Our flight-control team tests autopilot software and needs its own aircraft for it.
We want an autonomous 90-size model helicopter with a glow engine, flown with a safety pilot standing by.

1. Quantity: 20 a year.
2. Our flight computer must command every flight control and the throttle. The pilot must be able to take them back with one switch, and must get them automatically if the computer fails.
3. Payload: 1 kg of test gear, carried with the avionics. Dry mass without it: 8.5 kg at most.
4. At least 12 minutes' flight per tank.
5. Crews start it with the body on, using their glow igniter and a hand starter with a 6 mm hexagon.
6. It houses our flight computer (96 x 90 x 16 mm), inertial unit (50 x 50 x 25), GPS receiver (50 x 34 x 10) and modem (34 x 50 x 12), all with M3 threads underneath. The avionics draw 13 W at 11.1 V and must run for 6 hours between charges.
7. Rotor and engine vibration must be kept from the inertial unit, and field dust from these four units.
8. It travels in a crate of 1,600 x 450 x 600 mm inside and is made ready without tools.
9. If the engine stops in the air, the pilot must still be able to land. If the radio link or control power is lost, the engine must stop.
10. It lands on short grass. A drop of 100 mm must not bring the avionics to the ground.
11. Cost: €7,000 each without our avionics, and €3,000 for all special tooling.
12. The maker is a small prototype shop with machining, sheet metal, polymer printing, forming and woodwork. Its suppliers offer moulding, casting, composites, gear cutting, heat treatment and finishing.

# The design

## What it has to lift

I plan on 6.95 kg dry, but adding up the groups gives about 7.7 kg. I size for the heavier figure: 7.7 + 0.4 fuel + 1 test gear = 9.1 kg, or about 90 N.

With a 1,550 mm rotor (1.89 m²), ideal hover power is 90^1.5/√(2 × 1.225 × 1.89) = 397 W. At an assumed rotor efficiency of 60 % that is 660 W, or 3.9 N m at 1,600 rpm.

The 15 cm³ engine gives 2 kW at 14,400 rpm, which is 1.33 N m. One 9:1 gear stage turns that into 12 N m at 1,600 rpm. The margin covers climb and the tail rotor.

## Four layout choices

| Choice | Taken | Rejected, and why |
|---|---|---|
| Avionics | Box between the skids, centred 25 mm ahead of the mast | Nose: 1 kg of test gear 250 mm forward moves the balance by 27 mm. On the flight computer, 50 mm forward, it moves it by 5.5 mm |
| Rotor damping | Flybar | Electronic damping: the pilot would inherit an undamped rotor if its electronics failed |
| Tail drive | Shaft in the boom | Belt: its tension would pull on printed nylon boom mounts, which creep |
| Main blades | Solid mahogany | Moulded composite: its moulds would take much of the tooling money |

The box position has a price. The tail is not balanced by the avionics, so a brass weight of about 0.35 kg sits in the nose.

## Power to the rotor, and a rotor that runs on

The engine stands upright ahead of the mast, between two 2 mm aluminium side frames 60 mm apart. A fan on its crankshaft cools the cylinder through a duct. A centrifugal clutch lets it idle with the rotor still. I estimate that the clutch carries 1.9 N m hot and worn, against 1.33 needed; this needs a test.

The steel pinion has 10 teeth and the main gear 90, module 1. Only the pinion is shifted, by 0.4, which takes away nearly all the undercut.

At 12 N m the tooth force is 12/0.045 = 267 N. On a 13 mm face the root stress is 267/(13 × 1 × 0.44) = 47 MPa, or 58 MPa with a shock factor of 1.25. That is too much for acetal over a long life, so the gear is glass-filled nylon. The tail drive gear carries far less: 0.3 N m × 4.67 = 1.4 N m, about 16 MPa on its 6 mm face with the same shock factor. I chose acetal for it. Neither gear's life is shown yet: before release, both stresses must be checked against fatigue figures for the warm plastic, and for nylon that has taken up moisture.

A roller clutch rated at 17 N m sits inside the main gear. Bronze bushes on both sides take the side load of the mesh. The tail drive gear is bolted on the rotor's side of this clutch, so the pilot keeps tail control when the engine stops.

The M4 bolts through the mast see 12 N m across 10 mm, or 1,200 N per shear plane: 95 MPa on a plain shank.

## Holding 2.8 kN of blade

A blade of about 0.225 kg, with its mass centred near 0.44 m, pulls 0.225 × 0.44 × 167.6² = 2.8 kN. Wood alone should not take that at a bolt hole. A 1.5 mm plate of 7075 is therefore bonded and bolted to each face of the root. The wood then sees 2,800/(28.9 × 9) = 11 MPa at the plate screws.

A brass bar in each blade brings the outer sections' mass onto the pitch axis. Each grip has two radial bearings and a thrust bearing on the 8 mm spindle.

The blades fold back on their bolts by hand and lie in a foam holder. Unfolded, they span 1,550 mm across the boom, or make the aircraft about 1,835 mm long if turned along it; neither fits the crate.

Three servos move the swashplate. I estimate 0.25 N m at each, against 0.45 rated and 0.9 peak.

## An 800 mm shaft at 7,470 rpm

The tail turns 84/18 = 4.67 times as fast as the rotor. The drive tube is 8 mm across with a 1 mm wall and 801 mm long. Supported only at its ends, it would whirl at about 1,860 rpm. Two bearings in rubber sleeves cut it into spans of 267 mm and raise that to about 16,700 rpm, less what the rubber gives away.

The tail shaft stands 930 mm behind the mast. That leaves 930 − 775 − 130 = 25 mm between the two discs in plan.

## Soft-mounted, dust-shielded avionics

The loaded box weighs about 1.55 kg, or 2.55 kg with test gear. It hangs on four gel bushes of 3 N/mm, with four more below for rebound. Its natural frequency is √(12,000/1.55)/2π = 14 Hz, about half the rotor's 26.7 Hz. Without damping, 1/((26.7/14)² − 1) = 38 % of the rotor's once-per-turn shake still gets through. Wide post heads keep the box on if the rubber fails.

Two 4.8 Ah packs give 107 Wh, or 8.2 hours at 13 W. One would give only 4.1.

At each corner the box's bent sheets leave a gap of 1.2 × √2 = 1.7 mm, which would let dust in. Silicone fills it. For the pressure altimeter, the box breathes through a dust-proof membrane over a 5 mm hole in its port wall.

## Who has the controls

A board in the nose switches all five servos between receiver and computer. It falls back to the receiver without a heartbeat or a valid mode signal. On loss of signal the receiver shuts the throttle. A fuel valve that is closed without current stops the engine if the separate 6 V supply fails. The board feeds this valve only while the receiver's stop channel says run, and the receiver's failsafe sets that channel to stop. So the pilot's stop switch and a lost signal close the valve too.

## Materials and processes for twenty a year

Injection moulds would exceed the tooling limit, so complex plastic pieces are printed.

| Pieces | Material | Process and what it asks |
|---|---|---|
| Side frames | 6061-T6 | Laser; flat, edges broken on the router |
| Blocks, rotor hub, grips, head levers | 6061-T6 | Milled or turned, in few holdings |
| Mast, spindle, tail shaft | Hardened shaft steel | Ground stock, faced and drilled or flatted |
| Pinion, take-off shaft | 42CrMo4 | Turned and hobbed |
| Main gear; tail drive gear | PA6-GF30; acetal | Turned and hobbed |
| One-way sleeve | 100Cr6 | Turned, hardened, ground |
| Flybar | Stainless spring steel 301 | Threaded wire |
| Struts, tail case, boom mount, fan, paddles | PA12 | Powder printed; bearing seats in case and mount bored afterwards |
| Canopy halves, windscreen | PETG | Vacuum formed; canopy split on the centre plane, 3° draft |
| Box, lid, radio tray | 5052-H32 | Laser and bend |
| Main blades | Mahogany | Routed, matched in pairs |

Engine, muffler, tank, servos, bearings, mitre gears and ball links are bought.

## Leads, assembly and service

Leads run along the frames, clear of gears and exhaust, and enter the box through sealed connectors in its end walls. Only the sonar's lead uses a plain hole, which the sonar covers. The GPS lead has a plug on the starboard frame, so the canopy can come off. The charging plug is glued to the front strut, since it would lie on the ground if it hung loose. The foot switches' leads are tied to the same strut and cross between the skids about 30 mm up.

The clutch block, pinion and bell are joined on the bench and slid over the start shaft. Engine, gears, mast and its blocks go onto the starboard frame, and the port frame closes them in. Then come tail, head, landing gear, avionics, canopy and blades.

For service, the canopy comes off with four screws. Once the mast is drawn, the main gear leaves sideways through windows in the frames.

## Check against the brief

| Need | Verdict |
|---|---|
| 20 a year | Met: no process depends on a larger batch |
| Computer control, pilot takeover | Provided; to be tested |
| 1 kg test gear | Power is sufficient. Room missed: only about 19 mm (0.16 litre) above the computer, so 1 kg fits only if very dense. The box must be deeper and the struts longer by as much. The test gear's volume sets the amount, the crate leaves about 80 mm, and the struts' give in a drop must be worked out again |
| Dry mass 8.5 kg | 7.7 kg by the heavier estimate; to be weighed |
| 12 minutes | To be tested: 450 ml allows 37 ml/min. If the engine burns more, the tank must grow |
| Starting with body on | Met if the crews' starter wand has a one-way bearing, since the start shaft has none; this is still to be asked, and if it has none, the start coupling needs one. 6 mm socket on top, glow socket in the port frame; the 6 V switch is reached under the canopy's edge |
| Avionics fit, 6 h | Met: all four units fit; 8.2 h at rated capacity |
| Vibration | Not shown: the 14 Hz mounting passes about 38 % of the rotor's once-per-turn shake. I have still to ask what the inertial unit bears; if it is less, the bushes must be softer. To be tested |
| Dust | Met: the lid has a gasket, silicone fills the 1.7 mm gaps at the corners, and the box is vented through a dust-proof membrane. The altimeter's lag behind it needs a test |
| Crate, no tools | Met: 1,434 x 383 mm, about 520 high with the flybar tipped to its stop |
| Landing without engine | Freewheel fitted; to be tested |
| Engine stop | Provided; to be tested. With a jammed throttle the engine would run on if the radio could shut only the throttle, so the board in the nose also cuts the fuel valve's current, at the pilot's command and on loss of signal |
| 100 mm drop | To be tested: 31 mm clearance, of which the struts use an estimated 19 to 21. The bushes, rated at 40 N, will probably bottom and use up to 7 more. Landing on short grass also needs a trial: the foot switches' levers hang 4 mm below the soles, and grass may trip them |
| €7,000 and €3,000 tooling | Not costed; both totals must be worked out before release. Printing, flat sheet, wooden blades and bought gears serve it; the main special tools are forming patterns and drill jigs |

I have not yet drawn the deeper box and the longer struts into the model below, and I will not release it without them.

design.py (build123d, millimetres) builds the pieces and their assembly, and ends with product, the parts list, where each made piece names the folder of its shop programs. Its other words: bodies: what moves as one, the first standing still; joins: how the copies of a body hold; joints: a tree, each at 0 in the pose drawn; stops: copies that meet at the end of a range; loops: pins that close a linkage; couples: gears, screws, belts and cables; cables: drawn only; order: each copy with the way it comes from, and how far; show: about six seconds of the product at work; yearly: how many are made in a year; spec: the ratings, loads, sizes and flows of such a product; drives: what moves each axis; tools: tool points with their payload; balances: it walks, flies, swims or balances. Part 1 of 5:

FILE: design.py
"""Autonomous 90-size model helicopter: glow engine, flybar head, shaft-driven tail, avionics box between the skids."""

import functools
import math
from bisect import bisect
from contextlib import contextmanager

from build123d import *


# Sizes are in airframe axes: x aft, y to starboard, z up, the mast at x = y = 0. PARKED turns them into the product's frame.
PARKED = Rot(0, 0, 90)
X, Y, Z = Vector(1, 0, 0), Vector(0, 1, 0), Vector(0, 0, 1)
PITCH = {2: 0.4, 2.5: 0.45, 3: 0.5, 4: 0.7, 5: 0.8, 6: 1.0, 8: 1.25}  # ISO metric coarse
CLEAR, PILOT = 3.2, 2.2  # for M3 and ST2.9 screws; for ST2.9 in nylon
BEARINGS = {"F683": (3, 7, 3, 4.3), "684": (4, 9, 4, 5.6), "685": (5, 11, 5, 6.9), "MR128": (8, 12, 3.5, 9.1), "688": (8, 16, 5, 10.6), "6800": (10, 19, 5, 12.9),
            "6805": (25, 37, 7, 28.8)}  # bore, outside, width, inner ring
FLANGE_D, FLANGE_T = 8.1, 0.8  # of bearing F683
SEAT = {number: sizes[1] - 0.01 for number, sizes in BEARINGS.items()}  # N7 in metal
JOURNAL = {"688": 8.005, "6805": 25.01}  # k5
BOND = 0.02  # play of a ring that is set with retaining compound
NYLON_SEAT = BEARINGS["685"][1] + 2 * BOND  # bored after printing

FRAME_IN, FRAME_T, FRAME_Z = 30, 2, 80
FRAME_OUT = FRAME_IN + FRAME_T
FRAME_BREAK = 0.3  # on outline and windows, both faces, where hands and leads pass
FRAME_EDGE = [(-140, 80), (92, 80), (100, 114), (132, 121), (132, 140), (104, 156), (104, 170), (137, 176), (137, 254), (104, 254), (96, 272), (66, 272), (56, 281),
              (-82, 281), (-102, 246), (-150, 192), (-235, 184), (-235, 162), (-166, 140), (-146, 104)]
GEAR_WINDOWS = [(-47, 47, 203, 227), (-24, 24, 196, 240)]  # the main gear comes out sideways
FRAME_WINDOWS = GEAR_WINDOWS + [(-74, -26, 158, 186), (-98, -42, 94, 153), (-116, -86, 133, 153), (-14, 0, 92, 126), (8, 86, 92, 118), (-92, -68, 196, 222),
                                (62, 126, 205, 222), (66, 98, 146, 160)]
FRAME_GROMMET, GLOW_AT, VALVE_AT, VALVE_SCREW, VALVE_PORT = (-106, 209), (102, 128), (76, 138), 7, 18
UPPER_Z, LOWER_Z, BLOCK_T, BLOCK_HALF = 270, 186, 10, 12  # mast blocks
UPPER_SCREWS, LOWER_SCREWS = (-7, 7), (-5, 24, 53)
BAR_W, BAR_H, BAR_HOLE = 12, 8, 18
STRUT_X, ISOLATOR_X = (-128, 78), (-98, 45)
POSTS = [(-152, 150), (88, 264)]  # canopy posts
TRAY_X, TRAY_Z, TRAY_T, TRAY_LEG, TRAY_SCREWS = (-326, -152), 180, 1.5, 16, [(-226, 170), (-166, 170)]

# Engine and clutch
CRANK_X, ENGINE_Z, CYLINDER_Z, DRIVE_Z, CRANKCASE_D = -50.4, 90, 22, 74, 42
LUG_HOLES = [(y, z) for y in (-26, 26) for z in (9.5, 34.5)]
MOUNT_SCREWS, MOUNT_DEPTH = [(20, 12), (20, 32)], 28
EXHAUST_X, EXHAUST_Y, EXHAUST_HOLES, MUFFLER_Y, MUFFLER_RISE = -36, 20, (-12, 12), 57, 8
PLUG_X, NIPPLE_X, NIPPLE_WAY = -88, 120, Vector(1, 0, 1).normalized()
CARB_X, CARB_Z, CARB_LEVER, CARB_LEVER_Y = -31, 53, 12, 22
FAN_Z, FAN_D, FAN_BLADES, FAN_SCREW_R = ENGINE_Z + DRIVE_Z, 66, 14, 13.5
FAN_HOLE = 3.6  # ISO 273 coarse for M3: the hub's spigot alone centres the fan
SHROUD_Z, SHROUD_WALL, SHROUD_INLET, SHROUD_SCREWS = (160.5, 183), 1.5, 57, [(-108, 172), (-132, 146)]
INTAKE_ROOM = (-66, 136)  # the duct steps forward here, and leaves 20 in front of the carburettor's mouth
CLUTCH_Z, CLUTCH_D, CLUTCH_T, SLIT_Y, SLIT_W, SLIT_END, CLUTCH_SINK = 182.5, 42, 9, 11.5, 2.6, -15, 2.5
CLUTCH_SPIGOT, CLUTCH_BORE = 19.95, 4.98  # in the fan hub; pressed onto the start shaft
BELL_Z, BELL_D, BELL_DEPTH, LINER_D, SHOE_GAP, PINION_STUB = 183, 47, 9.5, 44, 0.1, 6.2
PINION_Z, PINION_TOP, CLUTCH_BLOCK_Z, CLUTCH_BLOCK_T, CLUTCH_SCREWS = 204, 218.5, 228, 18, (-6, 6)
STARTER_Z, STARTER_L, START_HEX, START_DEPTH = 270, 22, 6.05, 8

# Gears, module 1: 9 to 1 from the engine, 4.67 to 1 to the tail; only the steel pinion is shifted
PINION_TEETH, MAIN_TEETH, SHIFT, TAIL_TEETH, TAKE_OFF_TEETH, MITRE_TEETH, BACKLASH = 10, 90, 0.4, 84, 18, 16, 0.1
TAKE_OFF_X = (TAIL_TEETH + TAKE_OFF_TEETH) / 2
ONE_WAY_Z, MAIN_GEAR_Z, MAIN_GEAR_T, GEAR_SCREW_R, GEAR_HOLE_R, MAGNET_R = 200, 205, 13, 17.5, 32, 38
ROLLER_CLUTCH, ONE_WAY_D, SLEEVE_FLANGE = (14, 20, 16), 26, 1.5  # HF1416: 17 N m, against 12 from the engine
HUB_BUSH, HUB_BUSH_FLANGE = 4, 1  # one on each side of the roller clutch
ONE_WAY_L = ROLLER_CLUTCH[2] + 2 * HUB_BUSH
TAIL_GEAR_Z, TAIL_GEAR_T, TAIL_GEAR_STEP, TAIL_GEAR_HUB, GEAR_BOLT_Z, GEAR_FLAT, TAKE_OFF_T = 219.5, 6, (32, 7.5), (24, 18), 232, 9.5, 6.5
MITRE_BACK, MITRE_FRONT, MITRE_SCREW, FLAT, FLAT_W = 16.5, 5.5, 13, 2, 4.4  # from the apex; the flats lie 2 from the axis
HALL_AT = (30, 23)
MAGNET_HOLE = 4.1  # the 4 mm magnets are set in epoxy, since a press fit would crack glass-filled nylon

# Mast, swashplate and head
MAST_D, MAST_TOP, JESUS_Z, CROSS_HOLE = 10, 386, 375, 4.05
SLEEVE_BORE = MAST_D + 0.05  # the one-way sleeve slides over the mast
SWASH_Z, SWASH_R, OUTER_Z, OUTER_T, OUTER_D, SWASH_BORE = 314, 25, 301, 8, 48, 34
CLAMP_RING_T, CLAMP_RING_SCREWS = 1.5, [(21.25, a) for a in range(45, 360, 90)]
CIRCLIP_GROOVE, CIRCLIP_T, SWASH_JOINT = (23.9, 1.3), 1.2, (12, 22, 10, 7, 18)  # DIN 471 25; GE12: bore, outside, ball's width, race's width, ball
SIDE_BALL, REAR_BALL = (-18, 42), 34
GUIDE_STEM, GUIDE_END, GUIDE_SOCKET = 12, 58, (1.53, 2)
GUIDE_X, GUIDE_T, GUIDE_SLOT, GUIDE_FOOT, GUIDE_FOOT_T, BUSH_NECK = 46, 3, (284, 328), [(61, 0), (72, 0)], 4, 4.6
WASHOUT_Z, WASHOUT_HALF, WASHOUT_H, GUIDE_PIN_Y = 342, 11, 16, 8.5
HUB_Z, SPINDLE_Z, FLYBAR_Z, HUB_TOP, HUB_HALF, HUB_END = 366, 394, 425, 435, 9.5, 19
HUB_BORE = 10  # leaves the spindle room to rock in its dampers, which carry drive and flap
HUB_FOOT, BUTTON_D, BUTTON_T, BUTTON_SCREWS = (23, 16), 36, 3.6, [(5.5, 9.7), (-5.5, -9.7)]
GRIP_D, GRIP_START, GRIP_SEAT, GRIP_FORK, GRIP_CHEEK, GRIP_BOLT, GRIP_FLAT, ARM_FACE, ARM_SCREWS = 26, 20, 54, 68, 76, 90, 11.5, 12, (32, 46)
SPINDLE_END, ARM_FLAT, FORK_R, GRIP_END_R = GRIP_SEAT + 10, ARM_SCREWS[1] + 7, 5.2, 13.5
MIXER_PIVOT, MIXER_SWASH, MIXER_SEESAW = 4, 11, 15
SEESAW_HALF, SEESAW_W, SEESAW_H, SEESAW_BALL, TEETER, TEETER_PARKED = 31, 14, 12, 24, 15, 3.5
TEETER_STOP = FLYBAR_Z - SEESAW_H / 2 / math.cos(math.radians(TEETER)) - HUB_HALF * math.tan(math.radians(TEETER))  # the floor of the hub's slot ends the teeter
CAGE_END, CAGE_SCREW, CAGE_SIDE, CAGE_H = 46, 40.6, 24, 7
FLYBAR_D, FLYBAR_END, PADDLE_ROOT, PADDLE_SPAN, PADDLE_CHORD = 4, 220, 185, 130, 54
ROTOR_D, CHORD, ROOT_T, ROOT_R, NOSE, ROOT_END, TAPER_END, ROOT_HOLE = 1550, 58, 12, 16, 18, 42, 110, 8
ROOT_PLATE_T, ROOT_SCREWS = 1.5, (19, 34)  # a plate on each face, bonded and bolted through, carries the pull of 2.8 kN into the bolt
WOOD_T = ROOT_T - 2 * ROOT_PLATE_T
WEIGHT_W, WEIGHT_L, WEIGHT_AT = 4, 400, (265, -11.5, -0.5)  # brings the outer sections' centre of mass onto the pitch axis
WEIGHT_PINS, WEIGHT_PIN = (100, 300), (2, 16)  # along the weight
FOLDS = (97.5, -100)  # port and starboard blade, from the spindle's line

# Levers and links: 5 mm balls on M2 screws, M2.5 rods
LEVER_T, LEVER_PLAY, BUSH_D, BUSH_BORE = 5, 0.2, 4.45, 4.5
BUSH_L = LEVER_T + 2 * LEVER_PLAY + 0.6
BALL_SEAT, BALL_TOP, END_L, END_GAP, ROD_D, ROD_THREAD, LUG_L = 4, 2.3, 14, 6.5, 2.5, 8.5, 10
LONG_LINK, SHORT_LINK, BOW_ANGLE, BOW_R = 82, 31, 52, 5
PIVOT_WASHER, LEVER_HUB = (3.05, 4.8, 0.6), 5.2  # mixing levers and washout arms turn on two bearings F683 each
LEVER_OFF = PIVOT_WASHER[2] + FLANGE_T
WASHOUT_BOSS = WASHOUT_HALF + LEVER_OFF - LEVER_PLAY - LEVER_T / 2
MIXER_X = ARM_FACE + 2 * LEVER_T + LEVER_OFF + BALL_SEAT
WASHOUT_BALL_X, CAGE_BALL_Y = WASHOUT_HALF + LEVER_OFF + LEVER_T + BALL_SEAT, CAGE_SIDE + BALL_SEAT

# Standard servos, 40 x 20 with holes at 48 x 10
SERVO_CASE, SERVO_HOLES, SERVO_TAB, HORN_R, HORN_TOP = (-10, 30, 10), [(x, y) for x in (-14, 34) for y in (-5, 5)], 2.5, 20, 12.5
HORN_BALL = HORN_TOP + BALL_SEAT
SERVO_Z = 258

# Boom and tail
BOOM_Z, BOOM_D, BOOM_WALL, TAIL_X, DRIVE_D, TUBE_WALL = 242, 22, 1, 930, 8, 1
BOOM_START, HOUSING_L, CUP_BORE, CUP_END, CUP_SLOT, CUP_LEAD, DRIVE_PIN = MITRE_BACK + 2, 16, 38, 50, 3.1, 2.4, 46
BOOM_KEY, KEY_SEAT, BOOM_PLAY = MITRE_BACK + HOUSING_L / 2, 15, 0.2  # a screw at each end goes through socket and boom into the bearing housing
BOOM_L, DRIVE_L = TAIL_X - TAKE_OFF_X - 2 * BOOM_START, TAIL_X - TAKE_OFF_X - 2 * CUP_BORE - 2
MOUNT_X, MOUNT_HOLES, MOUNT_CLAMP, NOSE_Z = (66, 104, 134), [(x, z) for x in (74, 97) for z in (233, 249)], [(114, 261), (127, 261)], 252
CASE_LEFT, CASE_RIGHT, CASE_SCREWS, FIN_SCREWS = 16.5, 23, [(-55, 15.5), (-55, -15.5)], [(-25, 15.5), (-25, -15.5), (17, 0)]
CASE_SLIT, CASE_LIP, END_FLOAT = -36, 23.6, 0.15
TAIL_Y, TAIL_D, TAIL_CHORD, TAIL_BOLT, TAIL_ARM, TAIL_CHEEK, TAIL_PARKED = 69, 260, 29, 35, 13, 7.5, 22.5
TAIL_GRIP_D, TAIL_SEAT, TAIL_THRUST, TAIL_SPINDLE, TAIL_FORK, TAIL_ROOT, TAIL_BUSH = 16, 7, 18.5, 22.5, 26.5, (7.5, 5), 7
SLIDER_Y, YOKE_Y, YOKE_T, TAIL_LINK_U, RING_BALL, RING_W, SLEEVE_END = 35.5, 45, 7, 3, 14, 10, 55.5
CRANK_ARM, CRANK_DROP, CRANK_HUB, CRANK_FLANGE, BRACKET_TOP = 17, 25.5, 10, 1, -15.5
BRACKET_FOOT = LEVER_T / 2 + LEVER_PLAY + CRANK_FLANGE - CRANK_DROP
PUSHROD_Z = BOOM_Z - CRANK_DROP - LEVER_T / 2 - BALL_SEAT
ROD_GUIDES, BOOM_WRAP = (285, 530, 850), (458, 60, 25)  # the wrap's start, length and diameter
FIN_T = 2
FIN_EDGE = [(897, 220), (928, 186), (975, 108), (1016, 68), (1042, 68), (1049, 112), (1013, 214), (1008, 245), (1037, 286), (1032, 300), (1010, 300), (897, 264)]
STABILISER_EDGE = [(-24, 16), (42, 132), (70, 136), (38, 16)]
CLAMP_X, CLAMP_SCREW, CLAMP_TOP, BRACE_BOSS = 705, 15.5, 14, 10
BRACE_FOOT, BRACE_Z, BRACE_D, BRACE_EYE, BRACE_GAP, BRIDGE_X = (122, 130), 222, 8, 6, 13, 445
HOLDER_X, HOLDER_T, HOLDER_STEM, HOLDER_HEAD, HOLDER_Z = 573, 25, 42, 58, (222, 348, 404)

# Landing gear
SKID_Y, SKID_Z, SKID_D, SKID_REAR, SKID_FRONT, SKID_R, SKID_BEND, SKID_TIP = 150, 9, 12, 146, -150, 40, 35, 24
STRUT_W, STRUT_SEAT = 22, 42
STRUT_TOP, STRUT_UNDER = [(STRUT_SEAT, FRAME_Z), (100, 66), (155.5, 14)], [(STRUT_SEAT, FRAME_Z - 15), (94, 53), (143, 12)]
FOOT_PAD, FOOT_SCREWS, FEELER_PIVOT, FEELER_TIP, FEELER_SWING = 10, [(-5, 11), (5, 11)], (-17, -2), -40, (-9, 10)  # from the skid's axis; the free tip hangs 4 below the sole
AERIAL_AT, AERIAL_TUBE = (126, 38), (3, 1.6, -150, 200)

# Avionics box, packs, tank
BOX_X, BOX_HALF, BOX_Z, BOX_H, BOX_T = (-112, 62), 68, 33, 34.5, 1
BOX_MID, BOX_L, LID_Z, LID_LEG, LID_SCREWS, LID_SCREW_Z = sum(BOX_X) / 2, BOX_X[1] - BOX_X[0], BOX_Z + BOX_H + 1.3, 13, (-45, 45), 61.5
LID_T, GASKET_T, BOX_GAP = 1.2, 2, 2 * BOX_T + 0.2
ISOLATOR_Y, OUTRIGGER, ISOLATOR_D, ISOLATOR_HOLE, ISOLATOR_BORE = 56, (20, 132, 3), 16, 10, 6
CUSHION = FRAME_Z - OUTRIGGER[2] - LID_Z - LID_T  # one above the outrigger carries the box, one below takes the rebound
POST_L = 2 * CUSHION + OUTRIGGER[2] + 2
SOCKETS = {"power": (0, -52), "servo board": (0, -37), "port foot": (0, -22), "starboard foot": (0, 0), "data": (0, 22), "GPS": (0, 40), "modem": (1, -52), "Hall sensor": (1, -36)}  # end wall and y
SOCKET_Z, SOCKET_HOLE, SOCKET_OUT, SOCKET_IN = 44, 8.2, 18, 6
VENT_X, VENT_HOLE, VENT_DISC = 50, 5, (12, 0.3)  # in the port wall, behind the pack
UNITS = {"Flight computer": (-50, -19, 96, 90, 16), "Radio modem": (26, -35, 34, 50, 12), "GPS receiver": (-73, 47, 50, 34, 10), "Inertial unit": (33, 36, 50, 50, 25)}  # x, y, length, width, height
SONAR_Z, SONAR_SCREWS = 47, (-17, 17)
PACK, PACK_X, STRAP_X, STRAP_W = (132, 37, 35), -28, (-76, 4), 14
TANK, TANK_AT, TANK_STRAP_X, CRADLE_SCREWS = (116, 66, 66), (22, -71, 153), 16, [(-4, 136), (48, 136)]
BOARD, BOARD_X, BOARD_HOLES, BOARD_LIFT = (66, 52, 1.6), -188, [(x, y) for x in (-29, 29) for y in (-20, 20)], 6.5
HEADERS = {"port servo": (21, -18, 90, 3), "elevator servo": (21, 9, 90, 3), "starboard servo": (21, -9, 90, 3), "tail servo": (21, 0, 90, 3), "throttle servo": (21, 18, 90, 3),
           "receiver": (-20, 0, 90, 9), "gyro": (-8, 20.5, 0, 4), "battery": (5, 20, 0, 2), "computer": (-2, -20.5, 0, 8), "fuel valve": (-19, 20.5, 0, 2)}  # x and y on the board, turn, pins
RX_PACK, RX_PACK_X, RECEIVER_X, GYRO_X, TRAY_GROMMET_X = (69, 44, 43), -274, -190, -296, -230
TRIM_EDGE, TRIM_T, TRIM_SCREWS = [(-344, 13), (-311, 38)], 25, [(-319, -14), (-319, 14)]  # brings the centre of gravity under the mast
SWITCH_AT, SWITCH_BODY, SWITCH_SCREW = (-128, 192), (18, 11, 13), 12

# Canopy rows: x, half width, keel, crest, height of the widest line, fullness above and below it
CANOPY_ROWS = [(-374, 3, 176, 182, 179, 2, 2), (-371, 9, 171, 188, 179, 2, 2), (-363, 17, 166, 197, 179, 2, 2.1), (-340, 33, 157, 218, 179, 2, 2.2), (-300, 55, 143, 251, 180, 2, 2.4),
               (-250, 72, 124, 278, 180, 2.1, 2.8), (-200, 83, 103, 295, 181, 2.2, 3.2), (-150, 88, 86, 305, 186, 2.4, 3.5), (-100, 87, 84, 311, 200, 2.8, 3.5),
               (-50, 84, 100, 314, 218, 3.1, 3.3), (0, 78, 125, 317, 235, 3.4, 3), (50, 71, 155, 319, 248, 3.5, 3), (118, 60, 195, 319, 256, 3.5, 3)]
CANOPY_WALL, SCREEN_WALL, SCREEN_LIFT, CANOPY_DRAFT, GLUE_LINE = 1.3, 0.9, 0.45, 3, 0.15
CANOPY_EDGE = [(-150, 70), (-148, 100), (-138, 120), (-134, 150), (-126, 174), (-100, 186), (-60, 195), (0, 209), (55, 223), (100, 234), (112, 244), (108, 258), (84, 284), (52, 299),
               (0, 298), (-45, 301), (-63, 311), (-67, 335)]
SCREEN_EDGE = [(-345, 232), (-330, 221), (-300, 217), (-260, 217), (-205, 223), (-170, 233), (-130, 252), (-103, 274), (-87, 294), (-80, 312), (-79, 330)]
OPENING_EDGE = [(-334, 242), (-321, 231), (-298, 227), (-260, 227), (-207, 233), (-174, 242), (-136, 260), (-111, 281), (-97, 299), (-91, 314), (-90, 330)]
SCREEN_STATIONS, SCREEN_TURNS = (-352, -60, 28), range(15, 90, 6)
SCREEN_SCREWS = [(-290, 221.5), (-188, 232.5), (-101, 284)]
OVAL, OVAL_AT, OVAL_SLOPE = (36, 14), (-140, 215), 10
SCOOP, SCOOP_DEPTH = [(-240, 195, 9), (-104, 208, 27)], 5  # the hollow that leads to the oval: x, z and half height at its tip and its end
CANOPY_TURNS = [*range(-90, 0, 10), *range(-6, 25, 3), *range(30, 91, 10)]
GPS_X, GPS_Z, GPS_TILT, GPS, GPS_LEAD_X, GROMMET_D = -145, 309, 7, (50, 46, 13), -106, 6.5
GPS_PLUG, GPS_PLUG_AT = (24, 10, 9), (-124, 122)  # on the starboard frame, parted to take the canopy off


# ---------------------------------------------------------------- features

FEATURES = []  # the turned outlines, holes, threads and teeth of the piece that was built last; its programs read them


@contextmanager
def noted():
    FEATURES.clear()
    yield


def note(kind, **sizes):
    FEATURES.append(dict(kind=kind, **sizes))


def at(origin, z=Z, x=None):
    """The place at origin with these z and x directions."""
    z = Vector(z).normalized()
    x = Vector(x) if x is not None else X if abs(z.X) < 0.9 else Y
    return Plane(Vector(origin), x - z * x.dot(z), z).location


def polar(r, angle, z=0):
    return Vector(r * math.cos(math.radians(angle)), r * math.sin(math.radians(angle)), z)


def rod(d, start, way, length, mode=Mode.ADD):
    with Locations(at(start, way)):
        Cylinder(d / 2, length, align=(Align.CENTER, Align.CENTER, Align.MIN), mode=mode)


def cut(d, start, way, length):
    rod(d, start, way, length, Mode.SUBTRACT)


def block(x0, x1, y0, y1, z0, z1, mode=Mode.ADD, r=0, along=Z):
    """A box between these faces, with corners of radius r about one direction."""
    box = Solid.make_box(abs(x1 - x0), abs(y1 - y0), abs(z1 - z0), Plane((min(x0, x1), min(y0, y1), min(z0, z1))))
    add(box.fillet(r, box.edges().filter_by(Axis((0, 0, 0), along)) if along else box.edges()) if r else box, mode=mode)


def pocket(x0, x1, y0, y1, z0, z1, r=0, along=Z):
    block(x0, x1, y0, y1, z0, z1, Mode.SUBTRACT, r, along)


def point_of(d, start, way):
    with Locations(at(start, way)):
        Cone(d / 2, 0, 0.3 * d, align=(Align.CENTER, Align.CENTER, Align.MIN), mode=Mode.SUBTRACT)


def drilled(d, start, way, depth, blind=False, kind="drilled"):
    cut(d, start, way, depth)
    if blind:
        point_of(d, Vector(start) + way * depth, way)
    note(kind, d=d, at=Vector(start), way=way, depth=depth, blind=blind)


def reamed(d, start, way, depth, blind=False):
    drilled(d, start, way, depth, blind, "reamed")


def countersunk(d, across, start, way, depth):
    drilled(d, start, way, depth)
    with Locations(at(start, way)):
        Cone(across / 2, 0, across / 2, align=(Align.CENTER, Align.CENTER, Align.MIN), mode=Mode.SUBTRACT)
    FEATURES[-1]["countersink"] = across


def bored(d, start, way, depth):
    """A flat-bottomed seat with its lead-in."""
    cut(d, start, way, depth)
    with Locations(at(start, way)):
        Cone(d / 2 + 0.3, d / 2, 0.3, align=(Align.CENTER, Align.CENTER, Align.MIN), mode=Mode.SUBTRACT)
    note("bored", d=d, at=Vector(start), way=way, depth=depth, blind=True)


def tapped(d, start, way, depth, blind=True):
    cut(d, start, way, depth)
    if blind:
        cut(d - PITCH[d], start, way, depth + 2 * PITCH[d])
        point_of(d - PITCH[d], Vector(start) + way * (depth + 2 * PITCH[d]), way)
    note("tapped", d=d, at=Vector(start), way=way, depth=depth, blind=blind)


def stepped(start, steps, side, edge):
    """The corners (r, z) of steps (diameter, end) or (diameter, end, diameter at the end), with chamfers on those that stand out."""
    corners, z = [], start
    radii = [None, *(s[0] / 2 for s in steps), None]
    for k, (d, end, *last) in enumerate(steps):
        r, r_end = d / 2, (last[0] if last else d) / 2
        before = None if k == 0 else steps[k - 1][-1 if len(steps[k - 1]) > 2 else 0] / 2
        c = min(edge, (end - z) / 3)
        opens = [other is None or side * (mine - other) > 0.55 for mine, other in ((r, before), (r_end, radii[k + 2]))]
        corners += [(r - side * c, z), (r, z + c)] if opens[0] and not last else [(r, z)]
        corners += [(r_end, end - c), (r_end - side * c, end)] if opens[1] and not last else [(r_end, end)]
        z = end
    return [p for k, p in enumerate(corners) if k == 0 or p != corners[k - 1]]


def turned(start, outside, inside=(), edge=0.3):
    """A body of revolution about z."""
    outer, inner = stepped(start, outside, 1, edge), stepped(start, inside, -1, edge)
    axis = [] if inside else [(0, outer[-1][1]), (0, start)]
    revolve(Face(Wire.make_polygon([(r, 0, z) for r, z in outer + inner[::-1] + axis])), Axis.Z)
    note("turned", outside=outer, inside=inner)


def outline(corners, r=0):
    """A face on these corners, rounded by r."""
    face = Face(Wire.make_polygon([Vector(*p) for p in corners]))
    face = face if face.normal_at().Z > 0 else -face
    return face.fillet_2d(r, face.vertices()) if r else face


def lever(*eyes):
    """The outline round two eyes (x, y, radius), joined by their tangents."""
    (a, ra), (b, rb) = ((Vector(x, y), r) for x, y, r in eyes)
    along, lean = (b - a).normalized(), math.degrees(math.acos((ra - rb) / (b - a).length))
    p, q = along.rotate(Axis.Z, lean), along.rotate(Axis.Z, -lean)
    face = Face(Wire([Edge.make_line(a + q * ra, b + q * rb), Edge.make_three_point_arc(b + q * rb, b + along * rb, b + p * rb),
                      Edge.make_line(b + p * rb, a + p * ra), Edge.make_three_point_arc(a + p * ra, a - along * ra, a + q * ra)]))
    return face if face.normal_at().Z > 0 else -face


def two_armed(hub, *ends):
    """A straight lever with an eye (x, radius) on each side of its hub."""
    first, second = (lever((0, 0, hub), (x, 0, r)) for x, r in ends)
    return first.fuse(second).clean().face()


def half_tooth(r, count, shift=0):
    """Half the angle of a 20 degree involute tooth at radius r, in degrees."""
    involute = lambda a: math.tan(a) - a
    pressure = math.radians(20)
    return math.degrees((math.pi / 2 + 2 * shift * math.tan(pressure) - BACKLASH) / count + involute(pressure) - involute(math.acos(min(count / 2 * math.cos(pressure) / r, 1))))


def hobbed(count, z0, z1, shift=0, phase=0):
    """Cuts the gaps of a spur gear; with phase 0 a tooth lies on +x."""
    tip, root, edges = count / 2 + 1 + shift, count / 2 - 1.25 + shift, []
    radii = [root + (tip + 0.1 - root) * k / 4 for k in range(5)]
    for k in range(count):
        a, step = 360 * (k + phase) / count, 360 / count
        up, down = ([polar(r, a + s * half_tooth(r, count, shift), z0) for r in radii[::-s]] for s in (-1, 1))
        edges += [Edge.make_spline(up), Edge.make_line(up[-1], down[0]), Edge.make_spline(down),
                  Edge.make_three_point_arc(down[-1], polar(root, a + step / 2, z0), polar(root, a + step - half_tooth(root, count, shift), z0))]
    extrude(Face(Wire.make_circle(tip + 1, Plane.XY.offset(z0)), [Wire(edges)]), z1 - z0, dir=Z, mode=Mode.SUBTRACT)
    note("hobbed", teeth=count, shift=shift, z0=z0, z1=z1)


def foil_half(c, thick, edge):
    """Half the thickness of a symmetric NACA section at c, 0 to 1 along the chord, with a trailing edge this thick."""
    return 5 * thick * (0.2969 * math.sqrt(c) - 0.126 * c - 0.3516 * c ** 2 + 0.2843 * c ** 3 - 0.1036 * c ** 4) + edge / 2 * c


def foil(x, nose, chord, thick, edge):
    """A blade's section across x, its nose at y = -nose."""
    spots = [(1 - math.cos(math.pi * k / 20)) for k in range(10, -1, -1)]
    upper = [Vector(x, c * chord - nose, foil_half(c, thick, edge)) for c in spots]
    points = upper + [Vector(p.X, p.Y, -p.Z) for p in upper[-2::-1]]
    return Face(Wire([Edge.make_spline(points, parameters=list(range(21))), Edge.make_line(points[-1], points[0])]))


def channel(half, leg, t, r=None):
    """The section of a bent U that stands on y = 0, this wide and high outside."""
    r = r or t
    outer, inner = (outline([(-w, leg), (-w, y), (w, y), (w, leg)]) for w, y in ((half, 0), (half - t, t)))
    outer, inner = (f.fillet_2d(radius, f.vertices().sort_by(Axis.Y)[:2]) for f, radius in ((outer, r + t), (inner, r)))
    return (outer - inner).face()


# ---------------------------------------------------------------- frame

SERVOS = {  # the place of each servo (on its output axis, under the tabs, the case along +x) and the way its horn points
    "port servo": (at((SIDE_BALL[0] - HORN_R, -FRAME_OUT, SERVO_Z), -Y, -X), X),
    "starboard servo": (at((SIDE_BALL[0] - HORN_R, FRAME_OUT, SERVO_Z), Y, -X), X),
    "elevator servo": (at((REAR_BALL - HORN_R, HORN_BALL, SERVO_Z), -Y, X), X),
    "tail servo": (at((112, HORN_BALL, PUSHROD_Z - HORN_R), -Y, -X), Z),
    "throttle servo": (at((22, FRAME_OUT + SERVO_TAB, ENGINE_Z + CARB_Z + CARB_LEVER + HORN_R), -Y, X), -Z),
}
INNER_SERVOS = ("elevator servo", "tail servo")  # these stand on blocks, their balls on the centre line


def spot(place, x=0, y=0, z=0):
    return (place * Pos(x, y, z)).position


def way_of(place, way):
    return spot(place, *way) - spot(place)


def side_of(point):
    return point.X, point.Z


BLOCK_SCREWS = ([(x, UPPER_Z + BLOCK_T / 2) for x in UPPER_SCREWS] + [(x, LOWER_Z + BLOCK_T / 2) for x in LOWER_SCREWS]
                + [(CRANK_X + x, CLUTCH_BLOCK_Z + CLUTCH_BLOCK_T / 2) for x in CLUTCH_SCREWS] + [(x, FRAME_Z + BAR_H / 2) for x in STRUT_X + ISOLATOR_X])
ENGINE_SCREWS = [(CRANK_X + x, ENGINE_Z + z) for x, z in MOUNT_SCREWS]
VALVE_SCREWS = [(VALVE_AT[0] + s * VALVE_SCREW, VALVE_AT[1]) for s in (-1, 1)]
SERVO_BLOCKS = [spot(SERVOS[name][0], x) for name in INNER_SERVOS for x, _ in SERVO_HOLES[::2]]


def make_side_frame():
    small = BLOCK_SCREWS + TRAY_SCREWS + SHROUD_SCREWS + MOUNT_HOLES + CRADLE_SCREWS + VALVE_SCREWS + [BRACE_FOOT] + [side_of(p) for p in SERVO_BLOCKS]
    small += [side_of(spot(SERVOS[name][0], x, y)) for name in ("port servo", "throttle servo") for x, y in SERVO_HOLES]
    with noted(), BuildPart() as p:
        with BuildSketch():
            add(outline(FRAME_EDGE, 5))
            for x0, x1, z0, z1 in FRAME_WINDOWS:
                with Locations(((x0 + x1) / 2, (z0 + z1) / 2)):
                    RectangleRounded(x1 - x0, z1 - z0, 4, mode=Mode.SUBTRACT)
            with Locations(*{tuple(round(v, 3) for v in side_of(spot(place, sum(SERVO_CASE[:2]) / 2))) for place, _ in SERVOS.values()}):
                RectangleRounded(40.6, 20.6, 1, mode=Mode.SUBTRACT)
            with Locations(side_of(spot(SERVOS["throttle servo"][0]) - Z * HORN_R)):
                Circle(4, mode=Mode.SUBTRACT)  # for the key of the throttle ball
            with Locations(SWITCH_AT):
                RectangleRounded(9, 4.6, 1, mode=Mode.SUBTRACT)
                with Locations((-SWITCH_SCREW, 0), (SWITCH_SCREW, 0)):
                    Circle(1.15, mode=Mode.SUBTRACT)
            with Locations(*small):
                Circle(CLEAR / 2, mode=Mode.SUBTRACT)
            with Locations(*ENGINE_SCREWS, *POSTS):
                Circle(2.15, mode=Mode.SUBTRACT)
            for where, d in ((FRAME_GROMMET, 12), (GLOW_AT, 6.2)):
                with Locations(where):
                    Circle(d / 2, mode=Mode.SUBTRACT)
        extrude(amount=FRAME_T)
    return p.part


def side_threads(xs, z, d=3, depth=8):
    for x in xs:
        for s in (-1, 1):
            tapped(d, (x, s * FRAME_IN, z), Y * -s, depth)


def make_upper_block():
    with noted(), BuildPart() as p:
        block(-BLOCK_HALF, BLOCK_HALF, -FRAME_IN, FRAME_IN, 0, BLOCK_T, r=1)
        bored(SEAT["6800"], (0, 0, BLOCK_T), -Z, 5)
        drilled(16, (0, 0, BLOCK_T), -Z, BLOCK_T)
        side_threads(UPPER_SCREWS, BLOCK_T / 2)
    return p.part


def make_lower_block():
    """Mast and take-off shaft run in one block, which keeps their centres."""
    with noted(), BuildPart() as p:
        block(-BLOCK_HALF, TAKE_OFF_X + 9, -FRAME_IN, FRAME_IN, 0, BLOCK_T, r=1)
        pocket(14, 41, -16, 16, 0, BLOCK_T, r=6)
        bored(SEAT["6800"], (0, 0, 0), Z, 5)  # this bearing takes the lift
        drilled(16, (0, 0, 0), Z, BLOCK_T)
        bored(SEAT["685"], (TAKE_OFF_X, 0, BLOCK_T), -Z, 5)
        drilled(9, (TAKE_OFF_X, 0, 0), Z, BLOCK_T)
        tapped(3, (HALL_AT[0] + 9, HALL_AT[1], BLOCK_T), -Z, 7)
        side_threads(LOWER_SCREWS, BLOCK_T / 2)
    return p.part


def make_clutch_block():
    with noted(), BuildPart() as p:
        block(-BLOCK_HALF, BLOCK_HALF, -FRAME_IN, FRAME_IN, 0, CLUTCH_BLOCK_T, r=1)
        bored(SEAT["688"], (0, 0, 0), Z, 5)  # for the pinion
        bored(SEAT["685"], (0, 0, 5), Z, CLUTCH_BLOCK_T - 6)  # for the start shaft
        drilled(9, (0, 0, 0), Z, CLUTCH_BLOCK_T)
        side_threads(CLUTCH_SCREWS, CLUTCH_BLOCK_T / 2)
    return p.part


def make_engine_mount():
    with noted(), BuildPart() as p:
        block(0, MOUNT_DEPTH, -FRAME_IN, FRAME_IN, 4, 40)
        cut(CRANKCASE_D + 1, (0, 0, 4), Z, 36)
        for y, z in LUG_HOLES:
            tapped(4, (0, y, z), X, 9)
        for x, z in MOUNT_SCREWS:
            side_threads([x], z, 4, 9)
    return p.part


def make_base_bar():
    with noted(), BuildPart() as p:
        block(-BAR_W / 2, BAR_W / 2, -FRAME_IN, FRAME_IN, 0, BAR_H)
        side_threads([0], BAR_H / 2, depth=7)
        for s in (-1, 1):
            tapped(3, (0, s * BAR_HOLE, 0), Z, BAR_H, blind=False)
    return p.part


def make_outrigger():
    with noted(), BuildPart() as p:
        with BuildSketch():
            RectangleRounded(*OUTRIGGER[:2], 8)
            for y, d in ((BAR_HOLE, CLEAR), (ISOLATOR_Y, ISOLATOR_HOLE)):
                with Locations((0, -y), (0, y)):
                    Circle(d / 2, mode=Mode.SUBTRACT)
        extrude(amount=OUTRIGGER[2])
    return p.part


def make_isolator_post():
    """Its head lies on the isolator and is wider than the outrigger's hole, so the box stays on even if the rubber fails."""
    with noted(), BuildPart() as p:
        turned(0, [(ISOLATOR_BORE, POST_L - 2), (ISOLATOR_D - 1, POST_L)], [(CLEAR, POST_L)])
    return p.part


def make_frame_spacer():
    with noted(), BuildPart() as p:
        turned(-FRAME_IN, [(8, FRAME_IN)])
        for s in (-1, 1):
            tapped(4, (0, 0, s * FRAME_IN), Z * -s, 9)
    return p.part


def canopy_post(where):
    length = post_end(where) - FRAME_OUT
    with noted(), BuildPart() as p:
        turned(-9, [(4, 0), (8, length)])
        note("thread", d=4, z0=-9, z1=-1.5)
        tapped(3, (0, 0, length), -Z, 9)
    return p.part


def make_front_post():
    return canopy_post(POSTS[0])


def make_rear_post():
    return canopy_post(POSTS[1])


TRAY_HOLES = [(BOARD_X + x, y) for x, y in BOARD_HOLES]


def make_radio_tray():
    """Top face at z = 0, flanges down."""
    with noted(), BuildPart() as p:
        extrude(Plane((TRAY_X[0], 0, 0), -Y, X) * channel(FRAME_IN, TRAY_LEG, TRAY_T), TRAY_X[1] - TRAY_X[0], dir=X)
        for x, z in TRAY_SCREWS:
            cut(4.2, (x, -FRAME_IN, z - TRAY_Z), Y, 2 * FRAME_IN)  # clinch nuts M3
        for x, y in TRAY_HOLES:
            cut(4.2, (x, y, 0), -Z, TRAY_T)  # clinch standoffs M3
        for x, y in TRIM_SCREWS:
            cut(4.3, (x, y, 0), -Z, TRAY_T)
        cut(12, (TRAY_GROMMET_X, 0, 0), -Z, TRAY_T)
        for s in (-1, 1):
            pocket(RX_PACK_X - 8, RX_PACK_X + 8, s * 20.6, s * 23.6, 0, -TRAY_T, r=1)  # for the strap
    return p.part


def make_trim_weight():
    with noted(), BuildPart() as p:
        extrude(outline(TRIM_EDGE + [(x, -y) for x, y in TRIM_EDGE[::-1]], 4), TRIM_T)
        for x, y in TRIM_SCREWS:
            tapped(4, (x, y, 0), Z, 10)
    return p.part


def make_nut_plate():
    with noted(), BuildPart() as p:
        block(-3.3, 3.3, -9, 9, 0, 8, r=2)
        for s in (-1, 1):
            cut(PILOT, (0, s * 5, 0), Z, 8)
    return p.part


def make_servo_block():
    high = FRAME_IN - HORN_BALL
    with noted(), BuildPart() as p:
        block(-3.5, 3.5, -9, 9, 0, high, r=2)
        for y in (-5, 0, 5):
            cut(PILOT, (0, y, 0), Z, high)
    return p.part


# ---------------------------------------------------------------- fan, clutch and gears

def make_fan_hub():
    top = CLUTCH_Z - FAN_Z
    with noted(), BuildPart() as p:
        turned(0, [(20, 4), (34, top)], [(8, 10), (20, top)])
        note("tapped", d=8, at=Z * top, way=-Z, depth=top, blind=False)  # the crankshaft's thread
        for a in range(45, 360, 90):
            tapped(3, polar(FAN_SCREW_R, a, 4), Z, 7.5)
        for a in (0, 180):
            tapped(4, polar(FAN_SCREW_R, a, top), -Z, 9)
    return p.part


def make_fan():
    with noted(), BuildPart() as p:
        rod(FAN_D, (0, 0, 0), Z, 3.5)
        with BuildSketch(Plane.XY.offset(3.5)):
            with PolarLocations(26, FAN_BLADES):
                Rectangle(13.5, 1.6, rotation=20)
        extrude(amount=12)
        cut(20.2, (0, 0, 0), Z, 3.5)
        for a in range(45, 360, 90):
            cut(FAN_HOLE, polar(FAN_SCREW_R, a), Z, 3.5)
    return p.part


def shroud(s):
    """Half a fan scroll and the duct that leads its air down over the cylinder head; the crank axis at the origin."""
    (low, high), (step, roof), w, front, back, side = SHROUD_Z, INTAKE_ROOM, SHROUD_WALL, -95, -48, 26
    with noted(), BuildPart() as p:
        for t, mode in ((0, Mode.ADD), (w, Mode.SUBTRACT)):
            rod(FAN_D + 8 - 2 * t, (0, 0, low + t), Z, high - low - 2 * t, mode)
            block(front + t, 0, -side + t, side - t, low + t, high - t, mode)
            block(front + t, step - t, -side + t, side - t, 118 - t, low + 3, mode)
            block(front + t, back + t, -side + t, side - t, 118 - t, roof - t, mode)
        pocket(front - 1, front + w + 1, -16, 16, 110, 134)
        cut(28, (0, 0, low), Z, w)
        cut(SHROUD_INLET, (0, 0, high), -Z, w)  # the air comes in round the bell
        for x, z in SHROUD_SCREWS:
            rod(7.5, (x - CRANK_X, s * FRAME_IN, z), Y * -s, 10)
            cut(PILOT, (x - CRANK_X, s * FRAME_IN, z), Y * -s, 10)
        pocket(-120, 60, s * 0.1, -s * 60, 100, 200)
    return p.part


def make_shroud_left():
    return shroud(-1)


def make_shroud_right():
    return shroud(1)


def make_clutch():
    """Two shoes, each cut free but for a spring at its heel, fly out against the liner; spring-tempered."""
    with noted(), BuildPart() as p:
        turned(-2, [(CLUTCH_SPIGOT, 0), (CLUTCH_D, CLUTCH_T)], [(CLUTCH_BORE, CLUTCH_T)])
        for s in (-1, 1):
            pocket(s * SLIT_END, s * 25, s * (SLIT_Y - SLIT_W / 2), s * (SLIT_Y + SLIT_W / 2), 0, CLUTCH_T, r=SLIT_W / 2 - 0.01)
            drilled(4.3, (s * FAN_SCREW_R, 0, CLUTCH_T), -Z, CLUTCH_T)
            bored(8, (s * FAN_SCREW_R, 0, CLUTCH_T), -Z, CLUTCH_SINK)
    return p.part


def make_clutch_bell():
    top = PINION_Z - BELL_Z
    with noted(), BuildPart() as p:
        turned(0, [(BELL_D, BELL_DEPTH + 2.5), (16, top)], [(LINER_D, BELL_DEPTH), (SEAT["685"], BELL_DEPTH + 5), (8, top)])
        note("tapped", d=8, at=Z * top, way=-Z, depth=top - BELL_DEPTH - 5, blind=False, pitch=0.75)
    return p.part


def make_clutch_liner():
    with noted(), BuildPart() as p:
        turned(0, [(LINER_D - 0.05, BELL_DEPTH)], [(CLUTCH_D + 2 * SHOE_GAP, BELL_DEPTH)])
    return p.part


def make_pinion():
    with noted(), BuildPart() as p:
        turned(-PINION_STUB, [(8, -1.2), (7, 0), (PINION_TEETH + 2 + 2 * SHIFT, PINION_TOP - PINION_Z), (JOURNAL["688"], CLUTCH_BLOCK_Z + 5 - PINION_Z)], [(5.2, CLUTCH_BLOCK_Z + 5 - PINION_Z)])
        note("thread", d=8, z0=-PINION_STUB, z1=-1.2, pitch=0.75)  # the drive tightens it
        hobbed(PINION_TEETH, 0, PINION_TOP - PINION_Z, SHIFT, 0.5)
    return p.part


def make_pinion_sleeve():
    with noted(), BuildPart() as p:
        turned(0, [(10.4, CLUTCH_BLOCK_Z - PINION_TOP)], [(8.05, CLUTCH_BLOCK_Z - PINION_TOP)])
    return p.part


START_FLAT = STARTER_Z + 5 - CLUTCH_Z + 2


def make_start_shaft():
    with noted(), BuildPart() as p:
        turned(0, [(5, START_FLAT + 5)])
        shaft_flat(START_FLAT)
    return p.part


def make_start_coupling():
    """A socket for the 6 mm hexagon of a starter wand; the wand has the one-way bearing that lets the engine overrun it."""
    with noted(), BuildPart() as p:
        turned(0, [(11.6, STARTER_L)], [(5.05, STARTER_L - START_DEPTH - 3), (START_HEX + 0.15, STARTER_L)])
        hexagon(START_HEX, STARTER_L - START_DEPTH, START_DEPTH, Mode.SUBTRACT)
        tapped(3, (-5.8, 0, 5), X, 4, blind=False)
    return p.part


def make_one_way_hub():
    foot, top, gear = HUB_BUSH_FLANGE, ONE_WAY_L - HUB_BUSH_FLANGE, MAIN_GEAR_Z - ONE_WAY_Z
    with noted(), BuildPart() as p:
        turned(foot, [(43, gear), (ONE_WAY_D - 0.05, top)], [(ROLLER_CLUTCH[1] - 0.03, top)])  # R6 for roller clutch HF1416
        for a in range(45, 360, 90):
            drilled(CLEAR, polar(GEAR_SCREW_R, a, foot), Z, gear - foot)
    return p.part


def make_hub_bush():
    """Two of them take the mesh's side load off the roller clutch, and carry the gear when it freewheels."""
    bore, outside, _ = ROLLER_CLUTCH
    with noted(), BuildPart() as p:
        turned(0, [(24, HUB_BUSH_FLANGE), (outside, HUB_BUSH)], [(bore + 1.25, 0.6, bore + 0.05), (bore + 0.05, HUB_BUSH)], edge=0.2)
    return p.part


def make_one_way_sleeve():
    """The hardened race of the roller clutch; one bolt goes through it, the mast and the tail drive gear."""
    top = TAIL_GEAR_Z + TAIL_GEAR_HUB[1] - ONE_WAY_Z
    with noted(), BuildPart() as p:
        turned(-SLEEVE_FLANGE, [(19, 0), (ROLLER_CLUTCH[0] + 1, 0.5, ROLLER_CLUTCH[0]), (ROLLER_CLUTCH[0], top)], [(SLEEVE_BORE, top)])
        drilled(4.1, (0, -ROLLER_CLUTCH[0] / 2, GEAR_BOLT_Z - ONE_WAY_Z), Y, ROLLER_CLUTCH[0])
    return p.part


def make_main_gear():
    with noted(), BuildPart() as p:
        turned(0, [(MAIN_TEETH + 2, MAIN_GEAR_T)], [(ONE_WAY_D, MAIN_GEAR_T)])
        for a in range(45, 360, 90):
            tapped(3, polar(GEAR_SCREW_R, a), Z, MAIN_GEAR_T, blind=False)
        for a in range(30, 360, 60):
            drilled(16, polar(GEAR_HOLE_R, a), Z, MAIN_GEAR_T)
        for a in (0, 180):
            drilled(MAGNET_HOLE, polar(MAGNET_R, a), Z, 2, blind=True)
        hobbed(MAIN_TEETH, 0, MAIN_GEAR_T)
    return p.part


def make_tail_drive_gear():
    with noted(), BuildPart() as p:
        turned(0, [(TAIL_TEETH + 2, TAIL_GEAR_T), TAIL_GEAR_STEP, TAIL_GEAR_HUB], [(ONE_WAY_D + 1, ONE_WAY_Z + ONE_WAY_L + 0.1 - TAIL_GEAR_Z), (ROLLER_CLUTCH[0] + 0.03, TAIL_GEAR_HUB[1])])
        for a in range(30, 360, 60):
            drilled(16, polar(27, a), Z, TAIL_GEAR_T)
        for s in (-1, 1):
            pocket(-12, 12, s * GEAR_FLAT, s * 13, TAIL_GEAR_STEP[1], TAIL_GEAR_HUB[1])
        drilled(CROSS_HOLE, (0, -GEAR_FLAT, GEAR_BOLT_Z - TAIL_GEAR_Z), Y, 2 * GEAR_FLAT)
        hobbed(TAIL_TEETH, 0, TAIL_GEAR_T)
    return p.part


def make_gear_spacer():
    high = ONE_WAY_Z - SLEEVE_FLANGE - LOWER_Z - 5
    with noted(), BuildPart() as p:
        turned(0, [(12.8, high)], [(10.1, high)])
    return p.part


def make_mast():
    with noted(), BuildPart() as p:
        turned(0, [(MAST_D, MAST_TOP - LOWER_Z)])
        tapped(5, (0, 0, 0), Z, 11)
        drilled(CROSS_HOLE, (0, -5, GEAR_BOLT_Z - LOWER_Z), Y, MAST_D)
        drilled(CROSS_HOLE, (-5, 0, JESUS_Z - LOWER_Z), X, MAST_D)
    return p.part


def make_mast_washer():
    with noted(), BuildPart() as p:
        turned(0, [(12.8, 1.5)], [(5.2, 1.5)], edge=0.1)
    return p.part


def make_mast_collar():
    with noted(), BuildPart() as p:
        turned(0, [(12.8, 1), (17.6, 7)], [(10.05, 7)])
        for s in (-1, 1):
            tapped(3, (0, s * 8.8, 4), Y * -s, 4.5, blind=False)
    return p.part


def shaft_flat(z):
    pocket(FLAT, 4, -4, 4, z - FLAT_W / 2, z + FLAT_W / 2)


def make_take_off_shaft():
    """Its pinion is cut on it; the mitre gears' apex at the origin."""
    foot = LOWER_Z + BLOCK_T - BOOM_Z
    with noted(), BuildPart() as p:
        turned(foot - 5, [(5, foot), (6.8, -MITRE_BACK - TAKE_OFF_T), (TAKE_OFF_TEETH + 2, -MITRE_BACK), (5, NOSE_Z + 5 - BOOM_Z)])
        hobbed(TAKE_OFF_TEETH, -MITRE_BACK - TAKE_OFF_T, -MITRE_BACK, phase=0.5)
        shaft_flat(-MITRE_SCREW)
    return p.part


# ---------------------------------------------------------------- boom and tail

def make_boom_mount():
    """The boom's axis at y = z = 0; the slit clamp behind the frames' screws grips it."""
    front, middle, rear = MOUNT_X
    nose = NOSE_Z - BOOM_Z
    with noted(), BuildPart() as p:
        rod(30, (front, 0, 0), X, rear - front)
        block(front + 2, middle - 1, -FRAME_IN, FRAME_IN, -14, 12, r=3, along=Y)
        block(TAKE_OFF_X - 8, front + 11, -8, 8, nose, nose + 7, r=5)
        block(middle + 4, rear, -7, 7, 10, 23.5, r=3, along=Y)
        for s in (-1, 1):
            pocket(80, 91, s * 17, s * 31, -15, 13, r=2)
        rod(9, (TAKE_OFF_X + BOOM_KEY, 0, 0), -Z, KEY_SEAT + 0.5)
        cut(19, (front, 0, 0), X, 2)
        cut(BOOM_D, (middle, 0, 0), X, rear - middle)
        cut(BOOM_D + BOOM_PLAY, (middle + 2, 0, 0), -X, middle + 2 - TAKE_OFF_X - MITRE_BACK)
        with Locations(at((rear, 0, 0), -X)):
            Cone(BOOM_D / 2 + 1, BOOM_D / 2, 1, align=(Align.CENTER, Align.CENTER, Align.MIN), mode=Mode.SUBTRACT)
        cut(CLEAR, (TAKE_OFF_X + BOOM_KEY, 0, 0), -Z, KEY_SEAT + 0.5)
        pocket(middle + 2, rear, -0.8, 0.8, 0, 24)
        pocket(middle + 1, middle + 3, -16, 16, 0, 24)
        cut(NYLON_SEAT, (TAKE_OFF_X, 0, nose), Z, 5)  # bearing 685
        cut(8.5, (TAKE_OFF_X, 0, nose), Z, 7)
        for x, z in MOUNT_HOLES:
            for s in (-1, 1):
                cut(PILOT, (x, s * FRAME_IN, z - BOOM_Z), Y * -s, 13)
        for x, z in MOUNT_CLAMP:
            cut(CLEAR, (x, -7, z - BOOM_Z), Y, 14)
        for x, y in GUIDE_FOOT:
            cut(PILOT, (x, y, nose + 7), -Z, 7)
    return p.part


def tube(d, wall, length):
    rod(d, (0, 0, 0), Z, length)
    cut(d - 2 * wall, (0, 0, 0), Z, length)

def make_boom():
    with noted(), BuildPart() as p:
        tube(BOOM_D, BOOM_WALL, BOOM_L)
        for way, z in ((Y, BOOM_KEY - BOOM_START), (-X, BOOM_L - BOOM_KEY + BOOM_START)):
            drilled(3.1, Z * z - way * (BOOM_D / 2), way, 2 * BOOM_WALL)
    return p.part


def make_drive_tube():
    with noted(), BuildPart() as p:
        tube(DRIVE_D - 2 * BOND, TUBE_WALL - BOND, DRIVE_L)
        for z in (DRIVE_PIN - CUP_BORE - 1, DRIVE_L - DRIVE_PIN + CUP_BORE + 1):
            reamed(2.98, (-4, 0, z), X, 8)
    return p.part


def make_bearing_housing():
    """A bearing 685 at each end, against the shoulder between them."""
    outside = BOOM_D - 2 * BOOM_WALL - 0.1
    with noted(), BuildPart() as p:
        turned(0, [(BOOM_D - 0.1, 2), (outside, HOUSING_L)], [(SEAT["685"], 5), (9.4, HOUSING_L - 5), (SEAT["685"], HOUSING_L)])
        tapped(3, (outside / 2, 0, HOUSING_L / 2), -X, 5.6, blind=False)
    return p.part


def make_coupler_shaft():
    """A mitre gear at one end, a slotted cup for the drive tube's pin at the other; the gear's apex at the origin."""
    shoulder = MITRE_BACK + HOUSING_L
    with noted(), BuildPart() as p:
        turned(MITRE_FRONT, [(5 - BOND, shoulder), (6.8, shoulder + 1), (13, CUP_END)])
        drilled(8.1, (0, 0, CUP_END), -Z, CUP_END - CUP_BORE, blind=True)
        pocket(-7, 7, -CUP_SLOT / 2, CUP_SLOT / 2, DRIVE_PIN - 3, CUP_END)
        extrude(Plane.YZ * outline([(-CUP_LEAD, CUP_END), (0, CUP_END - CUP_LEAD), (CUP_LEAD, CUP_END)]), 7, both=True, mode=Mode.SUBTRACT)
        shaft_flat(MITRE_SCREW)
    return p.part


def tail_case(s):
    """The gears' apex at the origin. The halves meet on a lip round the gears; only the clamp on the boom has a gap."""
    face = CASE_RIGHT if s > 0 else CASE_LEFT
    seat = face - 6.5
    with noted(), BuildPart() as p:
        rod(28, (-62, 0, 0), X, 62)
        rod(27, (0, 0, 0), Y * s, face)
        for x, z in CASE_SCREWS + FIN_SCREWS:
            ear = CASE_LEFT if s < 0 and (x, z) in FIN_SCREWS else 9
            extrude(Plane.XZ * lever((x, z, 4), (x * (z != 0), 0, 5)), ear, dir=Y * s)
        pocket(-70, 30, 0, -s * 30, -30, 30)
        pocket(-70, CASE_SLIT, -0.3, 0.3, -30, 30)
        if s > 0:
            rod(CASE_LIP, (0, 0, 0), -Y, 1)
            rod(9, (-BOOM_KEY, 0, 0), Y, KEY_SEAT)
            block(-CRANK_ARM - 5, -CRANK_ARM + 5, 5, SLIDER_Y + 5, BRACKET_FOOT, BRACKET_TOP, r=3)
            block(-CRANK_ARM - 4, -CRANK_ARM + 4, 0, 13, BRACKET_TOP - 1.5, -4)
            cut(3.1, (-CRANK_ARM, SLIDER_Y, BRACKET_TOP), -Z, 10)
            cut(CLEAR, (-BOOM_KEY, 0, 0), Y, KEY_SEAT)
        else:
            cut(CASE_LIP + 0.3, (0, 0, 0), -Y, 1.3)
        cut(BOOM_D, (CASE_SLIT, 0, 0), -X, 30)
        cut(BOOM_D + BOOM_PLAY, (CASE_SLIT, 0, 0), X, -CASE_SLIT - MITRE_BACK)
        cut(19, (0, 0, 0), -X, 20)
        cut(21, (0, -s * 2, 0), Y * s, seat + 2)
        cut(NYLON_SEAT, (0, 0, 0), Y * s, seat + 5)  # bearing 685
        cut(8.5, (0, 0, 0), Y * s, face)
        for x, z in CASE_SCREWS + FIN_SCREWS:
            cut(PILOT if s > 0 else CLEAR, (x, 0, z), Y * s, 20 if s < 0 else 9)
    return p.part


def make_tail_case_left():
    return tail_case(-1)


def make_tail_case_right():
    return tail_case(1)


def make_tail_shaft():
    with noted(), BuildPart() as p:
        turned(1.5 - CASE_LEFT, [(5, TAIL_Y + 6)])
        shaft_flat(MITRE_SCREW)
        shaft_flat(TAIL_Y)
    return p.part


def make_tail_spacer():
    length = MITRE_FRONT + CASE_LEFT - 6.5 - END_FLOAT
    with noted(), BuildPart() as p:
        turned(0, [(6.8, length)], [(5.1, length)])
    return p.part


def make_tail_hub():
    """Its two spindles lie along z, the tail shaft along y."""
    with noted(), BuildPart() as p:
        turned(-TAIL_SPINDLE, [(5, -TAIL_SEAT), (6.8, -6), (12, 6), (6.8, TAIL_SEAT), (5, TAIL_SPINDLE)])
        for s in (-1, 1):
            tapped(3, (0, 0, s * TAIL_SPINDLE), Z * -s, 7)
        reamed(5.02, (0, -6, 0), Y, 12)
        tapped(3, (6, 0, 0), -X, 4.5, blind=False)
    return p.part
